**Hand-over after the customer visit: automatic cat teaser**

The customer is a moulder of pet products. He wants a battery toy for cats that are alone indoors: a wedge of cheese that stands on the floor, with two toy mice that pop out of its sides, one on each side. He plans 100,000 a year.

What he needs:

- The cat must not be able to guess what comes next: either mouse alone, both, or none.
- Each mouse travels 34 mm and pushes with at least 1 N. It goes out and back in 1.5 to 3 s.
- When the toy is off, neither nose may stand more than 2 mm out of its side. The toy then has to fit a gift carton with 185 x 155 x 135 mm of room inside.
- At most 500 g with its cells.
- It runs on household AA cells (IEC LR6, up to 14.5 x 50.5 mm) at 4.5 V and draws 0.45 W while playing. A child must not get at the cells without a tool.
- A cat bats, bites and holds. Reckon with 10 N on a nose, downward at full reach or along its travel at any point. Nothing may break, and the toy must find its rhythm again by itself.
- Claws must find no open slot beside a mouse. Expect hair and dust, but no water.
- One button on top starts and stops it.

His limits:

- The toolroom can take on 20 new moulds for this toy, no more.
- Assembly is by hand with screwdrivers. Nobody at the bench can set or adjust anything, so a wrongly timed toy must be impossible to build.

He aims at a factory cost of 6 euros without cells, and says that he will drop features before he goes over it.

# The design

## What a cat does to a mouse on a stick

The mouse is a cantilever. With 34 mm of travel its nose ends 31.4 mm outside the face, and 10 N presses down there. The other case is a held mouse: the drive has to give way, then know where it is.

## One motor, two cranks, a quarter turn apart

Two motors would make the mice independent, but would double motor, gears and driver. At 6 euros I take one motor. A rack would have to reverse at both ends and sense them. A crank with a 17 mm throw limits the 34 mm by itself.

What remains is how the two strokes relate. With a link of 31.5 mm and the same full reach for each, the best position in which both mice hide is:

| Arrangement | Noses at their best common position | Verdict |
|---|---|---|
| Both links on one crank pin, at one height | 3.5 mm out | over the 2 mm allowed |
| Two cranks, strokes half a turn apart | 9.4 mm out | over |
| Two cranks, strokes in step | 2.6 mm inside | both always come together |
| Two cranks, strokes a quarter turn apart | flush | chosen |

The quarter turn also gives the surprise. From the parked position, a quarter turn one way brings one mouse 24 mm out while the other stays hidden; a quarter turn the other way does the reverse. The controller only has to choose the direction.

## The mouse sets the wedge

Parked, wrist pin to crankshaft is 17.1 mm and nose to wrist pin 39.6 mm. The shaft must therefore stand 56.7 mm behind both faces. With a tip angle of 47° that puts the holes 56.7 / tan 23.5° = 130.4 mm from the apex, rounded up to 130.5. The back follows at 173 mm.

The shaft is upright, with one crank above the gearbox and one below. One hole therefore lies 29.5 mm above the middle and the other 29.5 mm below. The motor stands over the lower passage and the cells lie under the upper one. Both side panels can be the same moulding, turned over.

## A passage with its slots set deep

Each panel carries a 50 mm tube in which an 18 mm carriage slides on two rails. Arm and link need slots in the tube, but these start 36 mm deep, and the carriage's front never goes deeper than 32.2 mm. Its collar is a full circle of 27.8 mm, which fills the tube but for 0.4 to 0.6 mm all round. Cut away above, it would leave claws a way over the carriage to the drive.

At full reach about 16 mm of carriage is still inside. The rails begin 1 mm deep, so the 10 N give 10 x 32.4 / 15.2 = 21 N at its rear and 31 N at the rails' front ends. The head's neck, 17 mm across with a 1.6 mm wall, sees 10 x 29.6 / 270 = 1.1 MPa.

The crankshaft's core is a 4 mm square bar with one edge bevelled. A mouse held near the end of its stroke loads it 19.5 mm beyond its bearing: 195 N mm / 5.9 mm³ = 33 MPa in the edge opposite the bevel. Acetal would carry that but bend about 0.6 mm, so the bar is steel.

## A sole that keeps it upright

On the shell's own three feet, 10 N straight down on either nose at full reach would tip the toy. It acts about 40 mm outside them, against 4 N of weight at most 50 mm inside. So a board of 2 mm ABS, 150 mm wide from tip to back, is bonded under the shell, open under the battery door and the screws. It carries a foot at each corner that bears 70 mm out from the middle. The nose then stands 81 mm out: 10 x 11 against 4 x 60 N mm, even with the weight 10 mm off the middle. A front corner takes about 5 N of this, 55 mm outside the shell, and gives some 3 mm, so the toy leans a little; to be tested.

## From 3,440 rpm to a two-second rhythm

A small can motor gives about 0.6 mN m at 3,440 rpm. Three stages of 12 to 36 teeth and one of 12 to 51 make 115 to 1, so a turn takes 2 s.

- **Needed:** 1 N on one mouse takes 19.5 mN m at the worst crank angle; 1 N against each takes 34 mN m.
- **Available:** 0.6 x 115 x 0.656 = 45 mN m, with 90 % for each spur stage.
- **Alternative:** a worm has fewer pieces, but at some 35 % efficiency it leaves 24 mN m.

Stalled, the motor would put about 230 mN m on the crank. The output gear is therefore loose on its hub, and a spring holds it on twelve V teeth with 45° flanks. With 11 N at a mean radius of 6.3 mm and friction of 0.25 it slips near 11 x 6.3 x 1.67 = 116 mN m, so about 0.12 N m. That is 6 N on a mouse in mid-stroke. A tooth of the last stage sees 120 / 15.3 = 7.8 N, about 15 MPa over 3 mm of width.

## Knowing where the mice are after a slip

Two cams sit on the crankshaft, behind the clutch, so a slip cannot falsify them. The lower has one lobe and marks the parked position. The upper has two and marks each mouse out alone. Each works a roller microswitch. If no mark comes for 2 s, the controller stops the motor.

A square bar accepts a piece in four positions. A dog on each arm therefore enters a notch in its cam in only one of them. But a wrongly turned cam lifts its arm by only 1.2 mm, and the screw still gets 6 - 1.5 - 1.2 = 3.3 mm of thread. Dog and notch must become over 4.5 mm high to prevent that. On a plain bar one arm could still go on a quarter turn wrong, and only a test run would show it. So one edge of the bar is bevelled by 1.5 mm, and the arms' bores are filled there. A wrongly turned arm stops at the bar's end, where its screw is 1 mm too short to reach the thread.

The two cams can be swapped, but that does no harm. The notches set either cam so that it closes its switch at the same crank angles on either side, to within 7°. The controller only has to know which is which: the two-lobed cam closes its switch twice running, the other never does. One and a half turns after the cells go in tell it. Two like cams close both switches at once, and then the controller refuses to play.

## Eighteen moulds

| Pieces | Material | Process | What it asks of the shape |
|---|---|---|---|
| Shells, sole, panel, battery door | ABS | injection moulding | walls near 2 mm, half a degree of draft, cored posts |
| Gearbox case and lid | ABS | injection moulding | all gear pins held by one half |
| Mouse head, carriage | ABS, yellow | injection moulding with slides | split at the neck, bonded |
| Gears, hub, cams, arms, links | acetal | injection moulding | plain bores without bushes; round roots on the gears |
| Key pad | silicone | pressed in a mould | flange clamped by the board |
| Axle | free-cutting steel | bevelled, sawn, tapped, zinc plated | one section from end to end |
| Contacts | steel DC01, nickel plated | stamped | folded tags instead of screws |
| Clutch and cell springs | spring steel | coiled | closed ends |

One panel, one arm, one link and one cluster gear serve every place where they occur. That keeps the count at 18.

The FR4 control board is etched and soldered. Motor, microswitches, plugs, pins, screws, E-clip, cable ties, whisker nylon and feet are bought.

## Eight wires and a lid that opens

Three cells give 4.5 V. They lie in a bay that opens underneath, behind a door with one screw. Three of 14.5 x 50.5 mm fit: they need 43.7 of its 44.2 mm of width and leave 5.3 mm for each spring. The board hangs under the top with key and lamp. Two supply wires and six from the drive are tied to the front post, then run 140 mm to their plugs, enough to turn the top over beside the toy. A two-pole and a six-pole plug cannot be swapped.

## Order of assembly and service

1. Pin each link into its carriage and bond on the head.
2. Press the pins into the case, lay in clutch and gears, and screw down the lid with its motor.
3. Push the axle through; add cams, arms, mice and panels. The gearbox carries both panels on a yoke, so this is one rigid unit.
4. Bond the sole to the bottom shell, fix the contacts in the shell's bay, lower the drive in and drive two screws from below.
5. Screw pad and board into the top, plug in the leads, close it, drive three screws from below, and stick a foot over each and one under each corner of the sole.
6. Put in the cells, hook in the door and screw it shut.

Service runs backwards, but the cable ties are cut, and the mouse heads and the sole stay bonded. Three feet are stuck over the three screws and have to be peeled off.

## Check against the brief

| Target | Verdict |
|---|---|
| Carton 185 x 155 x 135 mm | met: about 164 x 150 x 120.4 mm with the mice parked |
| Either mouse, both or none | the drive can do all four: 24 mm out alone or together, or both flush. That the controller picks among them at random must still be programmed |
| 500 g | estimated at 452 g, of which the sole and its feet take 42 g; to be weighed |
| 34 mm travel | met in a full turn; missed by a mouse alone, which moves 24 mm. Is that enough for the customer? He must answer before release |
| 1 N push | 34 of 45 mN m in the worst case; friction in the slides to be tested |
| 1.5 to 3 s | 2 s loaded, 1.6 s idle; to be tested. A mouse alone takes half that, so the controller holds it out for 1 s, which makes 1.8 to 2 s |
| Noses within 2 mm when off | at the end of a session at most 1.9 mm out, with the play in the link's eyes, if the crank stops within 8° of its mark, which lies up to 4° off the parked position, whichever way round the cams sit; to be tested. A press in mid-session could leave a mouse out if it cut the motor at once, so the controller parks both first |
| 4.5 V, 0.45 W | 0.22 W at the motor shaft, so motor, controller and lamp together must reach 48 %; to be tested |
| 10 N on a nose | at 10 N the bar sees 33 of some 400 MPa, the neck 1.1 of some 40. Held near the end of a stroke, a mouse takes more until the links are sprung; bite and impact to be tested |
| Finds its rhythm again | cams behind the clutch; to be tested. A new start after the two-second stop has yet to be laid down. Missed once tipped over: a push along the upper mouse, 89 mm up, can still do that from about 4 N if the feet don't slide first; their grip is to be tested, and harder feet must replace them if they hold |
| No open slot beside a mouse | met: the tube's wall is shut for 36 mm, and the carriage's collar fills the tube but for 0.6 mm at most |
| Hair and dust | to be tested |
| Cells need a tool | met: one screw |
| One button | met |
| Hand assembly with screwdrivers | missed: pins and pinion are pressed in, heads and sole bonded, leads soldered. These must come preassembled, or the customer must allow the tools |
| 20 moulds | met: 18; sprung links may add one |
| No wrongly timed toy | not met yet: the bevelled bar keys the arms to each other and the controller tells the cams apart, but until the dogs are higher, the one-lobed cam can be screwed on half a turn wrong |
| 6 euros | not costed; served by one motor and shared mouldings, but sole and sprung links add to it |

Weak spots, all still open:

- Near the ends of a stroke the crank has so much leverage that the clutch no longer limits the push to 6 N. The two-second stop is the main relief there. To spare paws and fingers, each link needs a spring that gives at 10 N, both ways. From the inner end the crank then runs about 6 mm of stroke before the clutch slips; that a spring with this travel fits between the link's eyes must still be shown.
- A paw that bears hard on a nose can jam the carriage until the clutch slips. The controller must then set it going again.
- The gearbox is greased but not sealed against hair. It needs felt rings where the crankshaft comes out.
- The drive's wires are soldered by hand.

Still to be settled, and not in the model that follows:

- No release without: sprung links, higher dogs, felt rings, the controller's random choice and its new start after a stop, a costing, the customer's answers on the lone mouse's 24 mm and on the bench's tools.

design.py (build123d, millimetres) builds the pieces and their assembly, and ends with product, the parts list, where each made piece names the folder of its shop programs. Its other words: bodies: what moves as one, the first standing still; joins: how the copies of a body hold; joints: a tree, each at 0 in the pose drawn; loops: pins that close a linkage; couples: gears, screws, belts and cables; followers: pushed along until they touch; springs: their two ends; cables: drawn only; order: each copy with the way it comes from, and how far; show: about six seconds of the product at work; set: formed after fitting; in_place: wound, tied or threaded where it sits; yearly: how many are made in a year; spec: the ratings, loads, sizes and flows of such a product; turn: leaves its place by turning; drives: what moves each axis; tools: tool points with their payload. Part 1 of 2:

FILE: design.py
"""Cheese-wedge cat teaser: one motor and two cranks push two mice out of its sides, a quarter turn apart."""
from functools import cache
from math import acos, asin, atan2, cos, degrees, hypot, pi, radians, sin, sqrt, tan

from build123d import *


# The wedge. Its flat faces meet in the z axis; "along" and "deep" are measured on and behind a face.
HALF = 23.5  # half the tip angle
BACK_R, TIP_R = 173, 6
HALF_H, FOOT_H = 58.5, 3
BULGE_R, BULGE_DROP = 600, 14  # the back's profile: an arc whose centre lies past the seam
EDGE_R, BREAK_R = 17, 1.2  # back to top; the rims' outer edge
RIM, PROUD, PANEL_GAP = 6.8, 0.3, 0.2  # frame round the panels; how far it stands out at the seam; their play in it
WALL, DRAFT, GAP = 2.2, 0.5, 0.1
LIP_T, LIP_H, LIP_ARC = 1, 1.8, 40  # locating lip in the back seam
RIB_ALONG, RIB_L, RIB_T, RIB_H = (42, 70, 92, 118, 143), 6, 1.3, 4.2  # behind the panels' flanges
SEAM, TOP = FOOT_H + HALF_H, FOOT_H + 2 * HALF_H
SIN, COS = sin(radians(HALF)), cos(radians(HALF))

# Feet and screw posts
FOOT_D, PAD_D, PAD_T, PAD_SUNK = 13.5, 11, 2, 1
SOLE_W, SOLE_Y, SOLE_R, SOLE_GAP = 150, (9.5, 172.5), 7.5, 1  # a foot lies in the middle of each round corner; SOLE_GAP: round door, dish and screw
TIP_POST_Y, REAR_POST = 32, (158, 13)  # along, deep
POST_TOP = 96  # above the seam, so that the top shell's bosses can be cored
POST_D, WELL_D, POST_FLOOR = 9.8, 6.8, 2
SPIGOT_D, SPIGOT_H = 5.8, 1.5
MOAT_W, MOAT_DEEP = 1.2, 0.6  # round each boss under the top face, which would sink over a lump
GUSSET_L, GUSSET_T = 8, 2

# Screws (diameter, length, head diameter, head height), pins and their holes
BIG_SCREW, SMALL_SCREW, WASHER_SCREW, AXLE_SCREW = (2.9, 9.5, 5.5, 2.4), (2.2, 8, 4.2, 1.8), (2, 6, 4, 2), (2, 6, 4, 1.6)
BIG_PILOT, BIG_CLEAR, SMALL_PILOT, SMALL_CLEAR, WASHER_PILOT, M2_CORE, M2_CLEAR = 2.3, 3.2, 1.75, 2.5, 1.6, 1.6, 2.3
SMALL_BOSS, WASHER_BOSS, WASHER_D, WASHER_T = 5, 4.4, 7, 0.5
PIN_D, PIN_L, PIN_SLIP, GEAR_BORE, EYE_BORE = 2, 14, 2.04, 2.1, 2.2  # ISO 2338 pins and their holes
PIN_GRIP, WRIST_GRIP, SHAFT_GRIP = 1.95, 1.92, 1.9  # across the flats of six-sided holes, which crush on gear pin, wrist pin and motor shaft

# Side panel
PANEL_T = 2
FLANGE_DEEP, FLANGE_T, FLANGE_W, FLANGE_FROM = 2.5, 1.7, 3.3, 16  # behind the rims
SEAM_V = 0.7  # groove in the tip seam
WINDOW_L, WINDOW_H = 3.4, 2.2
HOLE_ALONG, HOLE_UP, HOLE_D = 130.5, 29.5, 29
GUIDE_L, GUIDE_T, GUIDE_WAIST = 50, 2, 25  # the mouse's passage, drafted both ways from its waist
GUIDE_GAP, GUIDE_SHUT = 11, 36  # slots for arm and link; they begin deeper than the front of the mouse's collar ever goes
RAIL_T, RAIL_R, RAIL_BACK = 2.2, 12, 1  # RAIL_T and RAIL_R: at the waist
SHELF_ALONG, SHELF_L, SHELF_T, SHELF_CHEEK, SHELF_SCREW = 88, 12, 1.2, 3, 7  # takes a leg of the gearbox's yoke
DIMPLE_AXIS = 0.75  # a dimple's axis lies this many half widths outside the face
DIMPLES = [  # one end, the other end (along, up), width, place of the widest, pointedness of each end
    ((18.5, 42), (38.5, 39), 13, 0.4, 0, 0.2),
    ((58.5, 39.5), (68, 29), 10.5, 0.5, 0, 0),
    ((90.5, 42.5), (98.5, 25.5), 13, 0.55, 0.35, 0),
    ((155, 39.5), (158, 25), 8.5, 0.6, 0.3, 0),
    ((102, 12), (104.5, 7), 5, 0.5, 0, 0),
    ((158, 6), (159.5, 0), 5, 0.6, 0.2, 0),
    ((44.5, 7.5), (49.5, -8.5), 14, 0.45, 0, 0),
    ((75, 3), (75.5, -33), 12, 0.5, 0.65, 0.6),
    ((90.5, -14.5), (110.5, -19.5), 11.5, 0.4, 0, 0.2),
    ((156.5, -8.5), (154.5, -19.5), 10, 0.5, 0, 0),
    ((24, -15), (24, -42), 14.5, 0.6, 0.65, 0),
    ((45, -37.5), (51.5, -40.5), 6, 0.5, 0, 0),
    ((93.5, -37), (90.5, -43), 6, 0.5, 0, 0),
    ((119, -29), (117, -45), 14, 0.6, 0.2, 0),
    ((155.5, -36), (150, -45.5), 8.5, 0.45, 0, 0),
]

# Mouse: x runs forward from the carriage's front, on the passage's axis
HEAD_DROP, HEAD_L, NOSE_R, NOSE_BLEND = 2.3, 29.6, 2.1, 1.5
HEAD_ROWS = [(0, 10.1), (4, 10.2), (8, 9.7), (13, 8.4), (18, 6.5), (23, 4), (26.6, 1.8)]  # x, radius
HOLLOW_ROWS = [(5.5, 8.5), (13, 6.8), (18, 4.8), (23, 2.3), (24.5, 1.3)]
EAR_X, EAR_T, EAR_LEAN, EAR_SLOPE, EAR_RIM = 4, 1.2, 31, 18, 1.2  # EAR_T: at its tip
EAR_ROOT, EAR_TIP = (9.6, 3.2), (12.9, 1.7)  # distance from the head's axis, radius
SCOOP_AT, SCOOP_R, SCOOP_SLOPE = 9.5, 8, 6  # a shallow groove runs forward out of each ear
EYE_X, EYE_LEAN, EYE_AT, EYE_R = 14.8, 54, 3.3, 4.5  # a ball that just breaks the surface
CROWN_X, CROWN_D, MOUTH_X, MOUTH_D = 3.6, 3.6, 23.2, 4
WHISKER_X, WHISKER_UP = 22, 1.6
TUFT_D, TUFT_TAPER, TUFT_ROOT = 0.8, 4, (2.2, 4.1)  # a tuft's socket: its diameter at the head's middle; where the root lies in it
STRAND_D, STRAND_L, STRAND_FAN = 0.3, 8.2, (2, -8, -18)
COLLAR_R, CARRIAGE_L, CARRIAGE_T = 13.9, 18, 1.6
SLOT_W, SLOT_R = RAIL_T + 0.2, RAIL_R - 0.1  # parallel from end to end
NECK_R, NECK_L, NECK_FLAT = 8.5, 4.8, 7.8  # the head's seat
TONGUE_W, TONGUE_T, WRIST_BACK, WRIST_TOP = 8, 2.2, 10, 3.7

# Cranks: z runs from the seam, away from the gearbox
THROW, LINK_L = 17, 31.5  # both noses lie flush when the mice are parked
CRANK_ANGLE, LAG = 33, 90  # upper crank past its outer dead centre; the lower one follows
PARKED = 180 + LAG / 2
LINK_T, LINK_W, BIG_EYE, SMALL_EYE, END_PLAY = 2.5, 6, 9.5, 7, 0.3
ARM_W, ARM_T, ARM_HUB, CRANK_PIN_D = 10, 3.3, 9, 5
ARM_WELL, ARM_FLOOR = 2, 1.5  # the axle's screw lies sunk, so that the link passes over it
AXLE, AXLE_R, AXLE_BEVEL, AXLE_SLIP, AXLE_TAP, AXLE_DRILL = 4, 0.3, 1.5, 4.1, 5.5, 7  # square bar with one edge bevelled, its holes, and the depths of its end threads
CAM_L, CAM_W, CAM_T, SLEEVE_D = 20.4, 11, 2.5, 8.4
CAM_GIVE = 0.2  # a lobe reaches this much further, for the play that the switch's lever takes up in journals and squares
CAM_TURNS = (45, 135)  # from a lobe to the sleeve's notch: upper cam, home cam
DOG_W, DOG_H = 2, 1.2  # on the arm's hub; it fits the notch only when the cam is in phase
ARM_TOP = HOLE_UP - LINK_T / 2 - END_PLAY / 2
AXLE_L = 2 * (ARM_TOP - ARM_WELL - ARM_FLOOR)
CRANK_Y = HOLE_ALONG / COS

# Gearbox: x runs from the crankshaft toward the right face, y toward the back
MODULE, SHIFT, BACKLASH, PRESSURE, MESH_EASE = 0.6, 0.3, 0.12, 20, 0.05
PINION_Z, WHEEL_Z, OUTPUT_Z = 12, 36, 51  # 115 to 1 in four stages
WHEEL_T, LEVEL, PINION_L, FIRST_LEVEL, GEAR_PLAY = 2.5, 3, 4.4, 6.9, 0.15
OUTPUT_T, OUTPUT_GAP = 3, 1.2  # the gap over the output gear lets it lift off the clutch
MOTOR_PINION_L, PIN_BOSS, PIN_DEEP, PIN_FUNNEL = 4.5, 4.4, 3.2, 0.5  # the pins are pressed into the case; funnels in the lid find them
HEADINGS = (10, -80, -35, 70)  # from each axis to the next, crankshaft first
JOURNAL_D, JOURNAL_PLAY, JOURNAL_END = 8, 0.15, 10.2
BOX_H, BOX_FLOOR, BOX_WALL, BOX_SPLIT, BOX_LIP = 9, 1.6, 2.2, 2, 1.2  # BOX_H: half the height
BOX_CORNERS = [(-18.5, 18.5, 17.5), (52.5, 18.5, 8), (52.5, -35.5, 6), (-11, -35.5, 6), (-18.5, -18, 15)]  # x, y, radius
BOX_POSTS = [(43.5, -28.5), (-1, -28.5)]
LID_SCREWS, LID_WELL = [(33, 12), (20.5, -29), (-10, -17)], 2
RING_D, RING_HOLE, RING_T = 15, 10.7, 2  # ear round the rear post
YOKE_W, YOKE_T, YOKE_RIB, YOKE_WEB = 9, 2, 1.4, (10, 42)  # carries both side panels; its web joins the front wall between these x
STUB_W, STUB_L, STUB_HEAD = 5, 15, (9, 2)  # on the yoke, for the tie that holds the leads
BOX_IN = BOX_H - BOX_FLOOR

# Slip clutch: a spring holds the output gear on a crown of V teeth with 11 N; it rides over them at 0.12 N m
HUB_D, HUB_PLAY, CROWN_R, THRUST_H, SPRING_SEAT = 10, 0.1, 7.6, 0.25, (13.2, 1.2)
V_COUNT, V_H, V_TOP = 12, 0.7, 0.6  # flanks of 45 degrees
CLUTCH_D, CLUTCH_WIRE, CLUTCH_COILS, CLUTCH_L, CLUTCH_FREE = 12.4, 0.9, 2, 6.5, 11.5
E_CLIP = (8, 16, 1)  # DIN 6799: groove, outside, thickness

# Motor of size 300 and its clip
MOTOR_D, MOTOR_L, MOTOR_CAP, MOTOR_TABS, MOTOR_TAB_X = 24.4, 12.3, 2.5, 2.5, 8
MOTOR_SHAFT_L, MOTOR_BOSS, MOTOR_BOSS_H, MOTOR_HOLE_X, MOTOR_TURN = 8, 6, 1.2, 8.5, 140
CLIP_TURN, CLIP_W, CLIP_T, BARB, BARB_H, CRADLE_H = HEADINGS[-1], 6, 1.4, 1.1, 2.6, 3
MOTOR_PLAY, MOTOR_PEG = 0.25, 1.3
DISC_D, DISC_T, DISC_Y, LEAD_D = 4.5, 2, 6, 0.4  # capacitor across its tabs
HOOK = BOX_H + MOTOR_L + MOTOR_PLAY

# Roller microswitch 20 x 10 with solder lugs, from between its holes
SWITCH_L, SWITCH_H, SWITCH_T, SWITCH_BELOW, SWITCH_PITCH, SWITCH_HOLE = 19.8, 10.2, 6.4, 2.9, 9.5, 2.35
HINGE, LEVER_L, LEVER_W, LEVER_LIFT, LEVER_SWING = (-8.6, 7.6), 16, 3.6, 12.5, 10.5
ROLLER_D, ROLLER_RISE, PLUNGER_X, PLUNGER_D = 4.8, 3.4, -2.5, 2
LEGS_X, LEG_L, LEG_W, LEG_EYE, LEG_EYE_BACK = (-8, 0.8, 8), 6.4, 3.2, 1.6, 2.2  # common, make, break
TRIPS, BOTTOMS = 14.8, 14  # heights of the roller's top
CAM_FROM_SWITCH = (6.5, (TRIPS + BOTTOMS) / 2 + CAM_L / 2 - CAM_GIVE)
SWITCH_PEG, PEG_H = 2.25, 4  # two pegs place it; their diameter at the tip
CLAMP_AT = (sum(LEGS_X[:2]) / 2, -SWITCH_BELOW - WASHER_BOSS / 2 - 0.2)  # a screw's washer holds it down
STOP_PEG_AT = (9, 1.9)  # along and off the lever: guards it, and stands clear of it at rest

# Battery bay for three IEC LR6 cells: x runs along the left face, z up from the underside
CELL_D, CELL_L, CELL_NUB, CELL_PITCH = 14.3, 50.3, (5.1, 1.2), 14.6
BAY_AT, BAY_W, BAY_H, BAY_T, BAY_R = (97.5, 30.2), 44.2, 16.9, 1.6, 3.5
CRADLE_X, CRADLE_T, CRADLE_DEEP = 9, 1.2, 4.5  # well behind the springs' free ends, and clear of the gearbox screw's well
DOOR_T, DOOR_W, DOOR_FRONT, DOOR_REAR, DOOR_GAP = 1.7, 47, 7, 11.5, 0.2
TAB_Y, TAB_W, TAB_T, TAB_REACH, TAB_WINDOW = 12, 8, 1.4, 2, 4.8
DOOR_SCREW, CUP_D, CUP_DEEP = 5.5, 7.4, 1.9  # the screw's head lies sunk in a cup
DISH_AT, DISH, DISH_DEEP = 16.5, (24, 13), 3.2
STRIP_T, CONTACT_W, CONTACT_H, CONTACT_R = 0.3, 10, 14.8, 0.4
DOME_D, DOME_H = 2.6, 0.9  # meets a cell's plus, or centres the spring for its minus
SPRING_D, SPRING_WIRE, SPRING_COILS, SPRING_L, SPRING_FREE = 5.5, 0.5, 4, 5.5, 9.5  # 3.5 to 5.5 N on cells of 49.2 to 50.5
TAG_W, TAG_FOLD, TAG_R = 3, 3.6, 0.5
LUG_Y, LUG_UP, LUG_HOLE = 2.5, 8, 1.2  # a terminal's solder lug stands this far above the roof, beside its tag
GROOVE, GROOVE_LIP = 0.5, 1.2
BAY_L = CELL_L + SPRING_L + DOME_H + 2 * STRIP_T
CELL_Z, PLINTH_H = DOOR_T + GAP + CELL_D / 2, DOOR_T + BAY_T
DOME_X = CELL_Z - BAY_H + CONTACT_H
DOOR_X = (-BAY_L / 2 - DOOR_FRONT, BAY_L / 2 + DOOR_REAR)

# Key pad and control board: y runs from the pad's middle
PAD_Y, KEYPAD_L, KEYPAD_W, KEYPAD_T, KEYPAD_FLANGE = 81.5, 46, 19, 1.2, 2
KEY_Y, KEY_D, KEY_RISE, LAMP_Y, LAMP_D = -13.5, 12, 0.4, 13.5, 5
KEY_STEM, KEY_LEG, KEY_LEGS, SQUEEZE = 4, 2.6, (19.4, 14), 0.5
BOARD_W, BOARD_L, BOARD_T, BOARD_R, BOARD_DOWN, BOARD_HOLES = 28, 68, 1.6, 4, 8.5, 59.5
TACT_W, TACT_BODY, TACT_H, TACT_BUTTON, TACT_TRAVEL = 6, 3.5, 5, 3.5, 0.25
PH_PITCH, PH_W, PH_H, PH_WALL, PH_MATED = 2, 4.5, 6, 0.5, 8  # JST PH connectors
SUPPLY_PLUG, DRIVE_PLUG, PLUG_Y = (2, -8), (6, 4), -22.5  # poles, x; both at the end that is far from the cranks
WIRE_D, TIE_Z, TIE_LOOP, LEAD_LOOP = 1, 71, 11.5, 5.4  # wires tied to the tip post and to the yoke
TIE_W, TIE_T, TIE_HEAD = 2.5, 1, (5, 4.7, 3.6)

ADD, CUT = Mode.ADD, Mode.SUBTRACT
LOW = (Align.CENTER, Align.CENTER, Align.MIN)
LEFT = Plane((0, 0, SEAM), x_dir=(-SIN, COS, 0), z_dir=(-COS, -SIN, 0))
RIGHT = Plane((0, 0, SEAM), x_dir=(SIN, COS, 0), z_dir=(COS, -SIN, 0))
HUB = Pos(0, CRANK_Y, SEAM)
BOX = HUB * Rot(0, 0, -HALF)
IN_BOX = BOX.inverse() * Pos(0, 0, SEAM)  # from the wedge's plan to the gearbox's
OVER = Rot(0, 180, 0)  # turns the upper half of the drive into the lower
SWITCH = Pos(-CAM_FROM_SWITCH[0], -CAM_FROM_SWITCH[1], BOX_H)
BOARD = Pos(0, PAD_Y, TOP - BOARD_DOWN - BOARD_T)


def polar(r, angle):
    return Vector(r * cos(radians(angle)), r * sin(radians(angle)))


def plan(side, along, deep):
    """x and y of a point behind the left (-1) or right (1) face."""
    return side * (along * SIN - deep * COS), along * COS + deep * SIN


def lean(height):
    """What the draft takes from a side over that height."""
    return abs(height) * tan(radians(DRAFT))


def up(z):
    return Plane.XY.offset(z)


def rod(d, z0, z1, mode=ADD):
    with Locations((0, 0, (z0 + z1) / 2)):
        Cylinder(d / 2, abs(z1 - z0), mode=mode)


def peg(d, root, tip, mode=ADD):
    """A drafted boss or core pin, d across at its tip."""
    radii = (d / 2 + lean(tip - root), d / 2)
    with Locations((0, 0, (root + tip) / 2)):
        Cone(*(radii if tip > root else radii[::-1]), abs(tip - root), mode=mode)


def lead_in(d, z, inward, size=0.3):
    """Chamfers the mouth of a hole that runs from z toward inward (1 or -1)."""
    radii = (d / 2 + size, d / 2 - size)
    with Locations((0, 0, z + inward * size)):
        Cone(*radii[::inward], 2 * size, mode=CUT)


def grip_hole(flats, z0, z1):
    """Six flats that crush on a pin, with room for the plastic in their corners."""
    with BuildSketch(up(z0), mode=Mode.PRIVATE) as hexagon:
        RegularPolygon(flats / 2, 6, major_radius=False)
    return Pos(0, 0, z0) * extrude(hexagon.sketch_local, amount=z1 - z0, mode=Mode.PRIVATE)


def drafted(sketch, root, tip, taper=DRAFT):
    """The sketch drawn from z = root up or down to z = tip, narrowing as it goes."""
    with BuildPart() as prism:
        extrude(sketch, amount=abs(tip - root), taper=taper)
    return Pos(0, 0, root) * (prism.part if tip > root else prism.part.mirror(Plane.XY))


def block(length, width, root, tip):
    """A drafted rib or core, length x width at its tip."""
    with BuildSketch() as base:
        Rectangle(length + 2 * lean(tip - root), width + 2 * lean(tip - root))
    return drafted(base.sketch, root, tip)


BAY = Location((*plan(-1, *BAY_AT), FOOT_H), (0, 0, 90 + HALF))
SHELL_POSTS = [(0, TIP_POST_Y), plan(-1, *REAR_POST), plan(1, *REAR_POST)]
SOLE_FEET = [(side * (SOLE_W / 2 - SOLE_R), y) for side in (-1, 1) for y in (SOLE_Y[0] + SOLE_R, SOLE_Y[1] - SOLE_R)]
GEARBOX_POSTS = [tuple((BOX * Pos(p)).position)[:2] for p in BOX_POSTS]
GEARBOX_POST_ROOTS = (FOOT_H, FOOT_H + BAY_H)  # one stands on the floor, one on the bay's roof
CENTRES = [MODULE * (PINION_Z + z) / 2 + MESH_EASE for z in (OUTPUT_Z, WHEEL_Z, WHEEL_Z, WHEEL_Z)]
*GEAR_AXES, MOTOR_AXIS = [sum(map(polar, CENTRES[:k], HEADINGS[:k]), Vector()) for k in (1, 2, 3, 4)]
GEAR_TOPS = [FIRST_LEVEL - k * LEVEL for k in (2, 1, 0)]
PIN_SEATS = [top - WHEEL_T - PINION_L - GEAR_PLAY for top in GEAR_TOPS]
PIN_FEET = [min(seat - PIN_DEEP, BOX_H - 1 - PIN_L) for seat in PIN_SEATS]
OUTPUT_TOP = GEAR_TOPS[0] - WHEEL_T - OUTPUT_GAP
CLUTCH_FOOT = OUTPUT_TOP + SPRING_SEAT[1]
YOKE_LEGS = [Location(plan(side, SHELF_ALONG, PANEL_T), 90 + side * (90 - HALF)) for side in (-1, 1)]  # from each panel's back, x inward
STUB_Y = (SHELF_ALONG - YOKE_W / 2) / COS - STUB_L
MOTOR = Pos(MOTOR_AXIS) * Pos(0, 0, BOX_H) * Rot(0, 0, MOTOR_TURN) * Rot(180, 0, 0)
CLIPS = [Pos(MOTOR_AXIS) * Rot(0, 0, CLIP_TURN + k * 120) for k in range(3)]
CONTACT_ROWS = [(CELL_PITCH / 2, CONTACT_W + CELL_PITCH, TAG_W), (-CELL_PITCH, CONTACT_W, TAG_W + 2 * LUG_Y)]  # y, width, width over the tags: bridge, terminal


# ---------------------------------------------------------------- housing
def side_profile(inset):
    """Half the wedge's side, from the apex and the seam."""
    with BuildSketch() as profile:
        with Locations((BACK_R - sqrt(BULGE_R**2 - BULGE_DROP**2), -BULGE_DROP)):
            Circle(BULGE_R - inset)
        Rectangle(2 * BACK_R, HALF_H - inset, align=Align.MIN, mode=Mode.INTERSECT)
        fillet(profile.vertices().group_by(Axis.Y)[-1].sort_by(Axis.X)[-1], EDGE_R - inset)
    return profile.sketch


def panel_outline(inset):
    with BuildSketch() as outline:
        add(side_profile(inset))
        mirror(about=Plane.XZ)
    return outline.sketch


@cache
def wedge(inset):
    """The solid upper half of the wedge, from the seam."""
    deep = inset - PROUD
    with BuildPart() as half:
        with BuildSketch() as triangle:
            Polygon((0, deep / SIN), plan(1, 1.3 * BACK_R, deep), plan(-1, 1.3 * BACK_R, deep), align=None)
            fillet(triangle.vertices().sort_by(Axis.Y)[0], TIP_R - deep)
        extrude(amount=HALF_H + 1, taper=DRAFT)
        revolve(Plane.XZ * side_profile(inset), Axis.Z, mode=Mode.INTERSECT)
    return half.part


def panel_windows(reach):
    """The room of both panels, about the seam, out to reach in front of the faces."""
    with BuildPart() as windows:
        for face in (LEFT, RIGHT):
            with BuildSketch(Plane(face.z_dir * -(TIP_R + 1), face.x_dir, face.z_dir)):
                add(panel_outline(RIM))
            extrude(amount=TIP_R + 1 + reach)
    return windows.part


@cache
def half_shell():
    """What both shells share, from the seam up: top, back, and the rims that frame the panels."""
    with BuildPart() as shell:
        add(wedge(0))
        flanks = [f for f in shell.faces() if abs(f.normal_at().Z - sin(radians(DRAFT))) < 1e-4]
        rounded = [e for f in flanks for e in f.edges() if sum(e in g.edges() for g in flanks) == 1 and e.center().Z > 1]
        fillet(rounded, BREAK_R)
        add(wedge(WALL), mode=CUT)
        add(panel_windows(2), mode=CUT)
    return shell.part


def flange_ribs():
    """Short ribs under the top face that stand square behind the panels' flanges."""
    deep = FLANGE_DEEP + FLANGE_T + GAP + RIB_L / 2
    with BuildPart() as ribs:
        with Locations(*[Location(plan(side, along, deep), 90 - side * HALF) for side in (-1, 1) for along in RIB_ALONG]):
            add(block(RIB_T, RIB_L, HALF_H - WALL / 2, HALF_H - WALL - RIB_H))
        chamfer(ribs.edges().group_by(Axis.Z)[0].filter_by(lambda edge: edge.length < RIB_L / 2), 0.8)
    return ribs.part


def seam_lip(inner, outer, z0, z1, arc):
    with BuildPart() as lip:
        with BuildSketch(Plane.XZ.rotated((0, 0, 90 - arc / 2))):
            Polygon((inner, z0), (outer, z0), (outer, z1), (inner, z1), align=None)
        revolve(axis=Axis.Z, revolution_arc=arc)
    return lip.part


def make_top_shell():
    """Origin on the seam."""
    ceiling = HALF_H - WALL
    bosses = [  # places, diameter, pilot, its diameter at the far end, tip: on the bottom shell's posts, and for the board
        (SHELL_POSTS, SPIGOT_D, BIG_PILOT, BIG_PILOT - 0.3, POST_TOP - SPIGOT_H - SEAM),
        ([(0, PAD_Y + way * BOARD_HOLES / 2) for way in (-1, 1)], SMALL_BOSS, SMALL_PILOT, SMALL_PILOT - 0.1, HALF_H - BOARD_DOWN)]
    with BuildPart() as shell:
        add(half_shell())
        add(seam_lip(BACK_R - 2 * WALL, BACK_R - WALL + LIP_T + GAP, -1, LIP_H + 2 * GAP, LIP_ARC + 0.4), mode=CUT)
        add(flange_ribs())
        for places, d, pilot, core, tip in bosses:
            with BuildPart(mode=CUT):  # moats
                with Locations(*places):
                    peg(d + 2 * MOAT_W + 2 * lean(HALF_H - tip), ceiling - RIB_H, HALF_H)
                add(wedge(WALL - MOAT_DEEP), mode=Mode.INTERSECT)
            with BuildPart():
                with Locations(*places):
                    peg(d, HALF_H, tip)
                add(wedge(WALL / 2), mode=Mode.INTERSECT)
            with BuildPart(mode=CUT):  # cored as deep as the moats
                with Locations(*places):
                    peg(core, tip, HALF_H)
                add(wedge(WALL - MOAT_DEEP), mode=Mode.INTERSECT)
            with Locations(*places):
                lead_in(pilot, tip, 1)
        with BuildSketch(up(ceiling)):
            with Locations((0, PAD_Y)):
                SlotOverall(KEYPAD_L + 2 * GAP, KEYPAD_W + 2 * GAP, rotation=90)
        extrude(amount=WALL, mode=CUT)
    return shell.part


@cache
def bay_body(grow):
    """The battery bay's outside, with the plinth over the door and the backs of finger dish and screw cup; grow is its wall."""
    with BuildPart() as bay:
        add(block(BAY_L + 2 * grow, BAY_W + 2 * grow, 0.5, BAY_H + grow))
        fillet(bay.edges().group_by(Axis.Z)[-1].filter_by(Axis.X), BAY_R + grow)
        with BuildSketch(up(0.5)):
            with Locations((sum(DOOR_X) / 2, 0)):
                RectangleRounded(DOOR_X[1] - DOOR_X[0] + 2 * grow + 2 * DOOR_GAP, DOOR_W + 2 * grow + 2 * DOOR_GAP, 2 + grow)
        extrude(amount=DOOR_T + grow - 0.5)
        with BuildSketch(up(0.5)):
            with Locations((BAY_L / 2 + DISH_AT, 0)):
                SlotOverall(DISH[0] + 2 * grow, DISH[1] + 2 * grow, rotation=90)
        extrude(amount=DISH_DEEP + grow - 0.5, taper=20)
        with Locations((BAY_L / 2 + DOOR_SCREW, 0)):
            peg(CUP_D + 2 * DOOR_GAP + 2 * grow, 0.5, DOOR_T + CUP_DEEP + grow)
    return bay.part


def bay_room():
    """The hollow of the bay: cradles, grooves for the contacts, the door's recess and the finger dish."""
    with BuildPart() as room:
        add(block(BAY_L - 2 * GROOVE - 2 * GROOVE_LIP, BAY_W, 0, BAY_H))
        fillet(room.edges().group_by(Axis.Z)[-1].filter_by(Axis.X), BAY_R)
        with BuildPart(mode=CUT):
            with Locations((-CRADLE_X, 0), (CRADLE_X, 0)):
                add(block(CRADLE_T, BAY_W + 2, BAY_H + 1, BAY_H - CRADLE_DEEP))
            with Locations(*[(0, k * CELL_PITCH, CELL_Z) for k in (-1, 0, 1)]):
                Cylinder(CELL_PITCH / 2, BAY_L, rotation=(0, 90, 0), mode=CUT)
        for end in (Rot(0, 0, 0), Rot(0, 0, 180)):
            for y, width, tags in CONTACT_ROWS:
                with Locations(end * Pos(GROOVE / 2 - BAY_L / 2, y)):
                    add(block(GROOVE, width + 0.3, 0, BAY_H))
                with Locations(end * Pos(GROOVE / 2 + GROOVE_LIP - BAY_L / 2, y)):
                    add(block(2 * GROOVE_LIP, width - 2 * GROOVE_LIP, 0, BAY_H))
                with Locations(end * Pos(0.5 - BAY_L / 2, y, BAY_H)):
                    Box(1, tags + 0.6, BAY_T, align=LOW)
        with BuildSketch():
            with Locations((sum(DOOR_X) / 2, 0)):
                RectangleRounded(DOOR_X[1] - DOOR_X[0] + 2 * DOOR_GAP, DOOR_W + 2 * DOOR_GAP, 2)
        extrude(amount=DOOR_T)
        with Locations(*[(DOOR_X[0] - DOOR_GAP + TAB_WINDOW / 2, y) for y in (-TAB_Y, TAB_Y)]):
            Box(TAB_WINDOW, TAB_W + 2 * DOOR_GAP, PLINTH_H, align=LOW)
        with BuildSketch():
            with Locations((BAY_L / 2 + DISH_AT, 0)):
                SlotOverall(*DISH, rotation=90)
        extrude(amount=DISH_DEEP, taper=20)
        with Locations((BAY_L / 2 + DOOR_SCREW, 0)):
            peg(CUP_D + 2 * DOOR_GAP, 0, DOOR_T + CUP_DEEP)
            peg(SMALL_PILOT - 0.15, 0, CUP_DEEP + SMALL_SCREW[1] + 2)
    return room.part


def post_well(root, top):
    """Cores a post from below, and leaves a floor for the screw and a seat for the spigot."""
    peg(WELL_D, root, top - SPIGOT_H - POST_FLOOR, CUT)
    rod(BIG_CLEAR, top - SPIGOT_H - POST_FLOOR, top, CUT)
    rod(SPIGOT_D + 0.2, top - SPIGOT_H, top, CUT)
    lead_in(SPIGOT_D + 0.2, top, -1)


def make_bottom_shell():
    """Origin on the floor."""
    sole, deck = PAD_T - PAD_SUNK, SEAM - BOX_H
    inside = Pos(0, 0, SEAM) * wedge(WALL / 2).mirror(Plane.XY)
    gussets = [(SHELL_POSTS[0], a) for a in (45, 135)]
    gussets += [(plan(side, *REAR_POST), 90 + side * a) for side in (-1, 1) for a in (-HALF, 90 - HALF)]
    with BuildPart() as shell:
        with Locations((0, 0, SEAM)):
            add(half_shell().mirror(Plane.XY))
            add(seam_lip(BACK_R - WALL + GAP / 2, BACK_R - WALL + LIP_T, -0.5, LIP_H, LIP_ARC))
            add(flange_ribs().mirror(Plane.XY))
        with BuildPart():  # feet
            with Locations(*SHELL_POSTS):
                peg(FOOT_D, EDGE_R, sole)
            add(inside, mode=CUT)
        with BuildPart():  # gussets; those at the right rear carry the gearbox's ear
            with Locations(*[Location(at, angle) * Pos(GUSSET_L / 2, 0) for at, angle in gussets]):
                add(block(GUSSET_L - lean(HALF_H), GUSSET_T - 2 * lean(HALF_H), FOOT_H, SEAM + BOX_SPLIT - RING_T))
            add(inside, mode=Mode.INTERSECT)
        with Locations(BAY):
            add(bay_body(BAY_T))
            with Locations((BAY_L / 2 + DOOR_SCREW, 0)):
                peg(SMALL_BOSS - 0.4, DOOR_T, CUP_DEEP + SMALL_SCREW[1] + 0.5)
                with Locations((-DOOR_SCREW / 2, 0)):
                    add(block(DOOR_SCREW - 1, 2.4, DOOR_T, CUP_DEEP + SMALL_SCREW[1] + 0.5))
            add(bay_room(), mode=CUT)
        with Locations(*SHELL_POSTS):
            peg(POST_D, FOOT_H, POST_TOP)
            post_well(sole, POST_TOP)
            rod(PAD_D + 0.3, sole, PAD_T, CUT)
        for at, root in zip(GEARBOX_POSTS, GEARBOX_POST_ROOTS):
            with Locations(at):
                peg(POST_D, root + 0.5, deck)
                post_well(root, deck)
    return shell.part


def make_sole():
    """Origin on the floor. A board bonded under the bottom shell, open under battery door, finger dish and screws."""
    under, bay = PAD_T - PAD_SUNK, Pos(0, 0, -FOOT_H) * BAY
    with BuildPart() as board:
        with BuildSketch(up(under)):
            with Locations((0, sum(SOLE_Y) / 2)):
                RectangleRounded(SOLE_W, SOLE_Y[1] - SOLE_Y[0], SOLE_R)
            with Locations(*SHELL_POSTS):
                Circle((FOOT_D + 0.5) / 2, mode=CUT)
            with Locations(GEARBOX_POSTS[0]):  # the other one opens into the bay
                Circle(WELL_D / 2 + SOLE_GAP, mode=CUT)
            with Locations(bay * Pos(sum(DOOR_X) / 2, 0)):
                RectangleRounded(DOOR_X[1] - DOOR_X[0] + 2 * SOLE_GAP, DOOR_W + 2 * SOLE_GAP, 2 + SOLE_GAP, mode=CUT)
            with Locations(bay * Pos(BAY_L / 2 + DISH_AT, 0)):
                SlotOverall(DISH[0] + 2 * SOLE_GAP, DISH[1] + 2 * SOLE_GAP, rotation=90, mode=CUT)
        extrude(amount=FOOT_H - under)
        with Locations(*SOLE_FEET):
            rod(PAD_D + 0.3, under, PAD_T, CUT)
    return board.part


def make_battery_door():
    """In the bay's coordinates; two tabs hook over the plinth."""
    with BuildPart() as door:
        with BuildSketch():
            with Locations((sum(DOOR_X) / 2, 0)):
                RectangleRounded(DOOR_X[1] - DOOR_X[0], DOOR_W, 2)
        extrude(amount=DOOR_T)
        with Locations((BAY_L / 2 + DOOR_SCREW, 0)):
            rod(CUP_D, DOOR_T, DOOR_T + CUP_DEEP)
            chamfer(door.edges().group_by(Axis.Z)[-1], 0.3)
            rod(SMALL_SCREW[2] + 0.4, 0, CUP_DEEP, CUT)
            rod(SMALL_CLEAR, 0, DOOR_T + CUP_DEEP, CUT)
        x, under = DOOR_X[0], PLINTH_H + DOOR_GAP
        for y in (-TAB_Y, TAB_Y):
            with BuildSketch(Plane.XZ.offset(y)):
                Polygon((x, DOOR_T), (x + TAB_T + 0.2, DOOR_T), (x + TAB_T, under + TAB_T), (x - TAB_REACH, under + TAB_T),
                        (x - TAB_REACH, under + 0.4), (x - TAB_REACH + 0.8, under), (x, under), align=None)
            extrude(amount=TAB_W / 2, both=True)
    return door.part


def dimple(start, end, width, widest, first, last, grow):
    """The spindle that forms one dimple, thickened by grow; the panel's y points down."""
    (x0, y0), (x1, y1) = start, end
    length, axis = hypot(x1 - x0, y1 - y0), DIMPLE_AXIS * width / 2
    rows = []
    for u in (-1.08, -0.9, -0.6, -0.3, 0, 0.3, 0.6, 0.9, 1.08):
        reach, point = (widest, first) if u < 0 else (1 - widest, last)
        rows.append((length * (widest + u * reach), grow + sqrt(axis**2 + width**2 / 4 * (1 - u * u) * (1 - point * u * u))))
    with BuildPart() as spindle:
        with BuildSketch(Plane.XZ):
            with BuildLine():
                Spline(*rows)
                Polyline(rows[-1], (rows[-1][0], 0), (rows[0][0], 0), rows[0])
            make_face()
        revolve(axis=Axis.X)
    return Location((x0, -y0, axis), (0, 0, degrees(atan2(y0 - y1, x1 - x0)))) * spindle.part


def panel_blank(inset, edge):
    """All that lies more than inset behind the panel's face, within its outline less edge, and on round the tip past its seam."""
    tangent = TIP_R * COS / SIN
    with BuildPart() as blank:
        with BuildSketch(Plane.XZ):
            with Locations((tangent + BACK_R / 2, -TIP_R)):
                SlotCenterToCenter(BACK_R, 2 * (TIP_R - inset))
        extrude(amount=HALF_H, both=True)
        extrude(panel_outline(RIM + PANEL_GAP + edge), amount=2 * TIP_R + 1, both=True, mode=Mode.INTERSECT)
    return blank.part


def guide():
    """The outside of the passage behind a hole, slotted at its far end."""
    with BuildPart() as tube:
        peg(HOLE_D + 2 * (GUIDE_T - lean(GUIDE_L - PANEL_T)), -PANEL_T, -GUIDE_L)
        add(block(2 * HOLE_D, GUIDE_GAP, -GUIDE_L, -GUIDE_SHUT), mode=CUT)
    return tube.part


def rail():
    with BuildSketch() as waist:
        with Locations((0, RAIL_R)):
            Rectangle(RAIL_T, (HOLE_D + GUIDE_T) / 2 - RAIL_R, align=(Align.CENTER, Align.MIN))
    with BuildPart() as bar:
        for end in (RAIL_BACK, GUIDE_L):
            add(drafted(waist.sketch, -GUIDE_WAIST, -end))
        for end in (0, -1):
            chamfer(bar.faces().sort_by(Axis.Z)[end].edges().sort_by(Axis.Y)[:3], 0.4)
    return bar.part


def shelf():
    """A thin channel on the panel's back, with a slot for its screw; y runs from the seam."""
    root, tip = -PANEL_T, -PANEL_T - SHELF_L
    thin, width = SHELF_T - 2 * lean(SHELF_L), YOKE_W + 2 * GAP + SHELF_T
    with BuildPart() as channel:
        with Locations((0, -YOKE_T - SHELF_T / 2)):
            add(block(width, thin, root, tip))
        with Locations(*[(way * width / 2, (SHELF_CHEEK - SHELF_T) / 2 - YOKE_T) for way in (-1, 1)]):
            add(block(thin, SHELF_CHEEK + thin, root, tip))
        with Locations((0, -YOKE_T)):
            add(block(M2_CLEAR, SHELF_L, tip, root - SHELF_SCREW + M2_CLEAR / 2), mode=CUT)
    return channel.part


def make_side_panel():
    """x runs along the face from the apex, z out of it. Turned over, the high-hole panel is the low-hole one."""
    tangent = TIP_R * COS / SIN
    with BuildPart() as panel:
        add(panel_blank(0, 0))
        with BuildSketch(Plane.XZ):
            with Locations((tangent + BACK_R / 2, -TIP_R)):
                SlotCenterToCenter(BACK_R, 2 * (TIP_R - PANEL_T))
            with Locations((tangent, -TIP_R)):
                Rectangle(BACK_R, TIP_R, align=(Align.MIN, Align.MAX))
            Polygon((0, 0), (0, -2 * TIP_R), (2 * tangent, -2 * TIP_R), align=None)
            with Locations(polar(TIP_R / SIN - TIP_R, -HALF)):
                Rectangle(SEAM_V, SEAM_V, rotation=45 - HALF)
        extrude(amount=HALF_H, both=True, mode=CUT)
        for outside, front in ((0, PANEL_T), (FLANGE_W, FLANGE_DEEP)):  # riser, then the flange behind the rims
            with BuildSketch(up(-FLANGE_DEEP - FLANGE_T)):
                add(panel_outline(RIM + PANEL_GAP - outside))
                add(panel_outline(RIM + PANEL_GAP + FLANGE_T), mode=CUT)
                Rectangle(2 * FLANGE_FROM, 2 * HALF_H, mode=CUT)
            extrude(amount=FLANGE_DEEP + FLANGE_T - front)
        with BuildPart():  # the wall follows the dimples
            add([dimple(*row, PANEL_T) for row in DIMPLES])
            Box(2 * BACK_R, 2 * HALF_H, PANEL_T, align=(Align.CENTER, Align.CENTER, Align.MAX), mode=CUT)
            Box(2 * BACK_R, 2 * HALF_H, HALF_H, align=LOW, mode=CUT)
        add([dimple(*row, 0) for row in DIMPLES], mode=CUT)
        with Locations((tangent - WINDOW_L / 2, 0)):
            Box(WINDOW_L, WINDOW_H, 2 * TIP_R, mode=CUT)
        with Locations((HOLE_ALONG, -HOLE_UP)):
            add(guide())
            for end in (0, -GUIDE_L):
                peg(HOLE_D - 2 * lean(GUIDE_WAIST), end, -GUIDE_WAIST, CUT)
            lead_in(HOLE_D, 0, -1)
            with PolarLocations(0, 2):
                add(rail())
        with Locations((SHELF_ALONG, 0)):
            add(shelf())
    return panel.part


def make_key_pad():
    """Origin in the top face. The board clamps its flange through six legs; a stem under the key meets the switch."""
    under = -WALL - KEYPAD_T
    with BuildPart() as pad:
        with BuildSketch(up(-WALL)):
            SlotOverall(KEYPAD_L, KEYPAD_W, rotation=90)
        extrude(amount=WALL)
        chamfer(pad.edges().group_by(Axis.Z)[-1], 0.2)
        with BuildSketch(up(under)):
            SlotOverall(KEYPAD_L + 2 * KEYPAD_FLANGE, KEYPAD_W + 2 * KEYPAD_FLANGE, rotation=90)
        extrude(amount=KEYPAD_T)
        with BuildSketch(up(under)):
            SlotOverall(KEYPAD_L - 2 * KEYPAD_T, KEYPAD_W - 2 * KEYPAD_T, rotation=90)
        extrude(amount=WALL, mode=CUT)
        with GridLocations(*KEY_LEGS, 2, 3):
            peg(KEY_LEG, under, -BOARD_DOWN - SQUEEZE)
        with Locations((0, KEY_Y)):
            Cone(KEY_D / 2, KEY_D / 2 - 1, KEY_RISE, align=LOW)
            peg(KEY_STEM, -KEYPAD_T, TACT_H + GAP - BOARD_DOWN)
        with Locations((0, LAMP_Y)):
            rod(LAMP_D + GAP, -KEYPAD_T, 0, CUT)
    return pad.part


# ---------------------------------------------------------------- mouse
def head_hollow():
    """About the head's own axis; its flat clocks the head on the neck."""
    with BuildPart() as hollow:
        with BuildSketch():
            with BuildLine():
                Spline(*HOLLOW_ROWS)
                Polyline(HOLLOW_ROWS[-1], (HOLLOW_ROWS[-1][0], 0), (0, 0), (0, NECK_R + GAP), HOLLOW_ROWS[0])
            make_face()
        revolve(axis=Axis.X)
        split(bisect_by=Plane((0, 0, -NECK_FLAT - GAP), z_dir=(-lean(1), 0, 1)))
    return hollow.part


def ear_outline(inset):
    """Two circles and their tangents."""
    (root, wide), (tip, narrow) = EAR_ROOT, EAR_TIP
    way = polar(1, degrees(asin((wide - narrow) / (tip - root))))
    low, high = Vector(0, root) + way * (wide - inset), Vector(0, tip) + way * (narrow - inset)
    with BuildSketch() as outline:
        with BuildLine():
            ThreePointArc((-low.X, low.Y), (0, root - wide + inset), low)
            Line(low, high)
            ThreePointArc(high, (0, tip + narrow - inset), (-high.X, high.Y))
            Line((-high.X, high.Y), (-low.X, low.Y))
        make_face()
    return outline.sketch


def ear():
    """A pointed cup whose rim slopes forward into the head."""
    rim = Plane((0, sum(EAR_TIP), EAR_T), z_dir=(0, sin(radians(EAR_SLOPE)), cos(radians(EAR_SLOPE))))
    with BuildPart() as cup:
        extrude(ear_outline(0), amount=1.5 * EAR_ROOT[1], taper=4)
        split(bisect_by=rim, keep=Keep.BOTTOM)
        fillet(cup.faces().sort_by(Axis.Z)[-1].edges(), 0.5)
        add(drafted(ear_outline(EAR_RIM - 0.2), 1.5 * EAR_ROOT[1], EAR_T, 3), mode=CUT)
    return Plane.YZ.offset(EAR_X) * cup.part


HEAD_HOLES = [  # where each side hole starts, its way out, its diameter there, its taper
    ((CROWN_X, 0, 0), (0, 0, 1), CROWN_D, 0),
    ((MOUTH_X, 0, 0), (0, 0, -1), MOUTH_D, 0),
    ((WHISKER_X, 0, WHISKER_UP), (0, 1, 0), TUFT_D + 0.05, TUFT_TAPER),
    ((WHISKER_X, 0, WHISKER_UP), (0, -1, 0), TUFT_D + 0.05, TUFT_TAPER),
]


def side_hole(at, way, d, taper):
    with BuildPart() as hole:
        with BuildSketch(Plane(at, z_dir=way)):
            Circle(d / 2)
        extrude(amount=HOLE_D, taper=-taper)
    return hole.part


def make_mouse_head():
    """About its own axis, from the neck."""
    with BuildPart() as head:
        with BuildSketch():
            with BuildLine():
                Spline(*HEAD_ROWS[1:], tangents=((1, -0.03), (1, -0.6)))
                Polyline(HEAD_ROWS[-1], (HEAD_ROWS[-1][0], 0), (0, 0), *HEAD_ROWS[:2])
            make_face()
        revolve(axis=Axis.X)
        with Locations((HEAD_L - NOSE_R, 0)):
            Sphere(NOSE_R, rotation=(0, 90, 0))
        fillet(head.edges().sort_by_distance((HEAD_ROWS[-1][0], 0, 0))[0], NOSE_BLEND)
        for side in (-1, 1):
            with Locations(Rot(side * EAR_LEAN, 0, 0)):
                with Locations(Pos(EAR_X + EAR_T, 0, SCOOP_AT) * Rot(0, 90 + SCOOP_SLOPE, 0) * Pos(-SCOOP_R, 0)):
                    rod(2 * SCOOP_R, 0, EYE_X - EAR_X, CUT)
                add(ear())
            with Locations(Rot(side * EYE_LEAN, 0, 0) * Pos(EYE_X, 0, EYE_AT)):
                Sphere(EYE_R, rotation=(0, 90, 0))
        add(head_hollow(), mode=CUT)
        with Locations((0, 0, HEAD_DROP - SLOT_R + GAP)):  # the lower rail runs free under the throat
            Box(2 * HEAD_L, SLOT_W + 2 * GAP, 2, align=(Align.CENTER, Align.CENTER, Align.MAX), mode=CUT)
        add([side_hole(*row) for row in HEAD_HOLES], mode=CUT)
    return head.part


def carriage_section(inset, x):
    """The collar at x, which fills the passage; an inset of a wall's thickness gives the hollow."""
    with BuildSketch() as section:
        Circle(COLLAR_R - inset)
        if inset > CARRIAGE_T / 2:  # the walls round both slots
            with GridLocations(1, 2 * (SLOT_R - inset) + HOLE_D, 1, 2):
                Rectangle(SLOT_W + 2 * inset, HOLE_D, mode=CUT)
    return Plane.YZ.offset(x) * section.sketch


def neck_section(inset):
    with BuildSketch() as section:
        with Locations((0, -HEAD_DROP)):
            Circle(NECK_R - inset)
            with Locations((0, inset - NECK_FLAT)):
                Rectangle(HOLE_D, HOLE_D, align=(Align.CENTER, Align.MIN), mode=Mode.INTERSECT)
    return section.sketch


def rail_slot(way):
    """The room for the upper (1) or lower (-1) rail, in the carriage's coordinates."""
    return Pos(-CARRIAGE_L / 2, 0, way * (SLOT_R + HOLE_D / 2)) * Box(CARRIAGE_L, SLOT_W, HOLE_D, mode=Mode.PRIVATE)


def wrist_hole():
    """The pin passes the upper slot's floor, is gripped by both tongues, and stands on the lower slot's wall; the upper rail shuts it in."""
    with BuildPart() as hole:
        rod(EYE_BORE + GAP, WRIST_TOP - 0.5, HOLE_D / 2)
        add(grip_hole(WRIST_GRIP, WRIST_TOP - PIN_L, WRIST_TOP))
    return Pos(-WRIST_BACK, 0) * hole.part


def make_carriage():
    """From its front, on the passage's axis: slots above and below, a neck for the head, tongues for the link."""
    with BuildPart() as carriage:
        taper = 1.5 * lean(CARRIAGE_L)
        loft([carriage_section(0, 0), carriage_section(taper, -CARRIAGE_L)], ruled=True)
        loft([carriage_section(CARRIAGE_T, -CARRIAGE_T), carriage_section(CARRIAGE_T - taper, -CARRIAGE_L)], ruled=True, mode=CUT)
        with Locations(Plane.YZ):
            add(drafted(neck_section(0), 0, NECK_L))
            add(drafted(neck_section(CARRIAGE_T), NECK_L, 0), mode=CUT)
            chamfer(carriage.faces().sort_by(Axis.X)[-1].outer_wire().edges(), 0.4)
            with GridLocations(1, LINK_T + END_PLAY + TONGUE_T, 1, 2):
                add(block(TONGUE_W, TONGUE_T - 0.2, -CARRIAGE_T, -WRIST_BACK - SMALL_EYE / 2))
        add([rail_slot(1), rail_slot(-1), wrist_hole()], mode=CUT)
    return carriage.part


def make_whiskers():
    """A tuft along y: three nylon strands melted into a tapered root, which is glued into the snout from outside."""
    with BuildPart() as whiskers:
        with Locations(Rot(-90, 0, 0) * Pos(0, 0, TUFT_ROOT[0])):
            Cone(*[TUFT_D / 2 + y * tan(radians(TUFT_TAPER)) for y in TUFT_ROOT], TUFT_ROOT[1] - TUFT_ROOT[0], align=LOW)
        for angle, rise in zip(STRAND_FAN, (0.35, 0, -0.35)):
            with Locations(Pos(0, TUFT_ROOT[1] - 0.3, rise) * Rot(angle - 90, 0, 0)):
                rod(STRAND_D, 0, STRAND_L)
    return whiskers.part


# ---------------------------------------------------------------- cranks
def make_link():
    with BuildPart() as link:
        with BuildSketch() as outline:
            Rectangle(LINK_L, LINK_W, align=(Align.MIN, Align.CENTER))
            Circle(BIG_EYE / 2)
            with Locations((LINK_L, 0)):
                Circle(SMALL_EYE / 2)
            fillet([v for v in outline.vertices() if abs(abs(v.Y) - LINK_W / 2) < 1e-6], 3)
            Circle(CRANK_PIN_D / 2 + GAP, mode=CUT)
            with Locations((LINK_L, 0)):
                Circle(EYE_BORE / 2, mode=CUT)
        extrude(amount=LINK_T / 2, both=True)
        for way in (-1, 1):
            lead_in(CRANK_PIN_D + 2 * GAP, way * LINK_T / 2, -way)
            with Locations((LINK_L, 0)):
                lead_in(EYE_BORE, way * LINK_T / 2, -way)
    return link.part

def bevel(width, z=0, slope=0):
    """Takes one edge off a square bar or bore of that width; a slope opens the bore toward -z. Two like arms, one turned over, share this edge."""
    at = (width - AXLE_BEVEL) / 2
    split(bisect_by=Plane((at, at, z), z_dir=(1, 1, slope)), keep=Keep.BOTTOM)


def square_bore(land, ends, turn=0, keyed=False):
    """A slip fit on the axle, with round corners: parallel over the land (from, to), drafted from there to each of the ends.
    Keyed, it takes the axle in one position only."""
    def ring(z, grow):
        with BuildSketch(up(z), mode=Mode.PRIVATE) as square:
            RectangleRounded(AXLE_SLIP + 2 * grow, AXLE_SLIP + 2 * grow, AXLE_R + GAP + grow)
        return square.sketch

    rows = [(z, 0) for z in land]
    for end in ends:
        start, way = (land[1], 1) if end > land[1] else (land[0], -1)
        rows += [(end - 0.3 * way, lean(end - start)), (end, lean(end - start) + 0.3)]
    with BuildPart() as bore:
        loft([ring(*row) for row in sorted(rows)], ruled=True)
        if keyed:
            bevel(AXLE_SLIP, land[1], 2 * lean(1))
    return Rot(0, 0, turn) * bore.part


def make_crank_arm():
    """From its outer face. The square is turned by half the tip angle, so that two like arms give the lag."""
    floor = -ARM_WELL - ARM_FLOOR
    with BuildPart() as arm:
        with BuildSketch():
            with Locations((THROW / 2, 0)):
                SlotCenterToCenter(THROW, ARM_W)
        extrude(amount=-ARM_T)
        peg(SLEEVE_D + 0.6, -ARM_T, -ARM_HUB)
        with Locations(Rot(0, 0, -HALF) * Pos((SLEEVE_D - DOG_H) / 2, 0, -ARM_HUB - DOG_H)):
            Box(DOG_H, DOG_W, DOG_H, align=LOW)
        add(square_bore((floor - 3, floor), [-ARM_HUB], -HALF, keyed=True), mode=CUT)
        rod(M2_CLEAR, floor, 0, CUT)
        rod(AXLE_SCREW[2] + 0.4, -ARM_WELL, 0, CUT)
        with Locations((THROW, 0)):
            rod(CRANK_PIN_D, 0, LINK_T + END_PLAY)
            chamfer(arm.edges().group_by(Axis.Z)[-1], 0.3)
            rod(WASHER_PILOT, -ARM_T, LINK_T + END_PLAY, CUT)
            lead_in(WASHER_PILOT, LINK_T + END_PLAY, -1, 0.2)
    return arm.part


def cam(lobes, turn):
    """A cam with the sleeve that spaces the arm, from the gearbox's side; a lobe lies on +x."""
    length, reach = ARM_TOP - ARM_HUB - JOURNAL_END, (CAM_L - CAM_W) / 2
    with BuildPart() as part:
        with BuildSketch():
            with Locations((reach - lobes * reach / 2, 0)):
                SlotCenterToCenter(lobes * reach, CAM_W)
        extrude(amount=CAM_T)
        peg(SLEEVE_D, CAM_T, length)
        rod(SLEEVE_D + 1, CAM_T, CAM_T + 1.5)
        add(square_bore((1, CAM_T + 1), [0, length], turn), mode=CUT)
        with Locations(Rot(0, 0, turn) * Pos(SLEEVE_D / 2, 0, length - DOG_H - 2 * GAP)):
            Box(SLEEVE_D, DOG_W + 4 * GAP, 2 * DOG_H, align=LOW, mode=CUT)
    return part.part


def make_cam():
    """Two lobes: each marks one mouse out alone."""
    return cam(2, CAM_TURNS[0])


def make_home_cam():
    """One lobe, which marks the parked position."""
    return cam(1, CAM_TURNS[1])


def make_axle():
    """Square bar with one edge bevelled and an M2 thread in each end."""
    with BuildPart() as axle:
        with BuildSketch():
            RectangleRounded(AXLE, AXLE, AXLE_R)
        extrude(amount=AXLE_L / 2, both=True)
        bevel(AXLE)
        with Locations(Pos(0, 0, AXLE_L / 2), OVER * Pos(0, 0, AXLE_L / 2)):
            rod(AXLE_SCREW[0], -AXLE_TAP, 0, CUT)
            rod(M2_CORE, -AXLE_DRILL, 0, CUT)
            lead_in(AXLE_SCREW[0], 0, -1, 0.2)
    return axle.part


# ---------------------------------------------------------------- gearbox
def teeth(count):
    """Involute outline with round roots and a tooth on +x; pinions are shifted out, wheels in."""
    shift, angle = SHIFT if count == PINION_Z else -SHIFT, radians(PRESSURE)
    pitch = MODULE * count / 2
    base = pitch * cos(angle)
    root, foot, tip = [pitch + MODULE * (shift + height) for height in (-1.35, -1.1, 1)]
    thick = MODULE * (pi / 2 + 2 * shift * tan(angle)) - BACKLASH / 2

    def half(r):
        roll = acos(min(base / r, 1))
        return degrees(thick / 2 / pitch + tan(angle) - angle - tan(roll) + roll)

    start = foot if base - foot < 0.1 else base
    with BuildSketch() as outline:
        with BuildLine():
            for k in range(count):
                at, pace = 360 * k / count, 360 / count
                for way in (-1, 1):
                    ThreePointArc(*[polar(r, at + way * half(r)) for r in (start, (start + tip) / 2, tip)])
                    if start > foot:
                        Line(polar(foot, at + way * half(foot)), polar(base, at + way * half(base)))
                Line(polar(tip, at - half(tip)), polar(tip, at + half(tip)))
                ThreePointArc(polar(foot, at + half(foot)), polar(root, at + pace / 2), polar(foot, at + pace - half(foot)))
        make_face()
    return outline.sketch


def make_pinion():
    with BuildPart() as pinion:
        extrude(teeth(PINION_Z), amount=MOTOR_PINION_L, dir=(0, 0, 1))
        add(grip_hole(SHAFT_GRIP, 0, MOTOR_PINION_L), mode=CUT)
        lead_in(PIN_D, MOTOR_PINION_L, -1)
    return pinion.part


def make_cluster_gear():
    """From the wheel's top."""
    with BuildPart() as gear:
        extrude(teeth(WHEEL_Z), amount=WHEEL_T, dir=(0, 0, -1))
        extrude(teeth(PINION_Z), amount=WHEEL_T + PINION_L, dir=(0, 0, -1))
        rod(GEAR_BORE, -WHEEL_T - PINION_L, 0, CUT)
        lead_in(GEAR_BORE, -WHEEL_T - PINION_L, 1)
    return gear.part


def crown(high, radius):
    """The clutch's V teeth out to radius, from the output gear's underside."""
    foot = V_TOP / 2 + V_H + GAP
    with BuildPart() as tooth:
        with BuildSketch(Plane.YZ.offset(HUB_D / 2 - 0.5)):
            Polygon((-foot, -GAP), (foot, -GAP), (foot - GAP - high, high), (high + GAP - foot, high), align=None)
        extrude(amount=radius - HUB_D / 2 + 0.5)
    with BuildPart() as ring:
        with PolarLocations(0, V_COUNT):
            add(tooth.part)
        rod(2 * radius, -GAP, high, Mode.INTERSECT)
    return Pos(0, 0, OUTPUT_TOP - OUTPUT_T) * ring.part


def make_output_gear():
    """From the gearbox's middle. It is loose on the hub: only the grooves in its underside drive."""
    under = OUTPUT_TOP - OUTPUT_T
    with BuildPart() as gear:
        extrude(up(OUTPUT_TOP) * teeth(OUTPUT_Z), amount=OUTPUT_T, dir=(0, 0, -1))
        rod(SPRING_SEAT[0], OUTPUT_TOP, CLUTCH_FOOT)
        rod(HUB_D + HUB_PLAY, under, CLUTCH_FOOT, CUT)
        lead_in(HUB_D + HUB_PLAY, under, 1, 0.2)
        add(crown(V_H + GAP, CROWN_R + 2 * GAP), mode=CUT)
    return gear.part


def make_clutch_hub():
    """From the gearbox's middle: a journal at each end, a flange with the crown, and a groove for the spring's clip."""
    shoulder, flange, groove = BOX_IN - GEAR_PLAY, OUTPUT_TOP - OUTPUT_T - GAP, CLUTCH_FOOT + CLUTCH_L
    with BuildPart() as hub:
        rod(JOURNAL_D - JOURNAL_PLAY, -JOURNAL_END, JOURNAL_END)
        rod(HUB_D, -shoulder, flange)
        peg(HUB_D - 2 * lean(shoulder - flange), flange, shoulder)
        chamfer(hub.edges().group_by(Axis.Z)[0] + hub.edges().group_by(Axis.Z)[-1], 0.3)
        rod(2 * CROWN_R, THRUST_H - shoulder, flange)
        add(crown(V_H, CROWN_R))
        rod(HUB_D + 1, groove, groove + E_CLIP[2] + GAP / 2, CUT)
        rod(E_CLIP[0], groove, groove + E_CLIP[2] + GAP / 2)
        add(square_bore((-1.5, 1.5), [-JOURNAL_END, JOURNAL_END]), mode=CUT)
    return hub.part


def coil(d, wire, length):
    with BuildPart() as spring:
        rod(d, 0, length)
        rod(d - 2 * wire, 0, length, CUT)
    return spring.part


def make_clutch_spring():
    return coil(CLUTCH_D, CLUTCH_WIRE, CLUTCH_L)


def box_outline(inset):
    with BuildSketch() as outline:
        Polygon(*[corner[:2] for corner in BOX_CORNERS[::-1]], align=None)
        for x, y, r in BOX_CORNERS:
            fillet(outline.vertices().sort_by_distance((x, y))[0], r)
        if inset:
            offset(amount=-inset)
    return outline.sketch


def box_half(end):
    """A tray from the split to its outer face at z = end."""
    with BuildPart() as tray:
        add(drafted(box_outline(0), BOX_SPLIT, end))
        add(drafted(box_outline(BOX_WALL), BOX_SPLIT, end * BOX_IN / BOX_H), mode=CUT)
    return tray.part
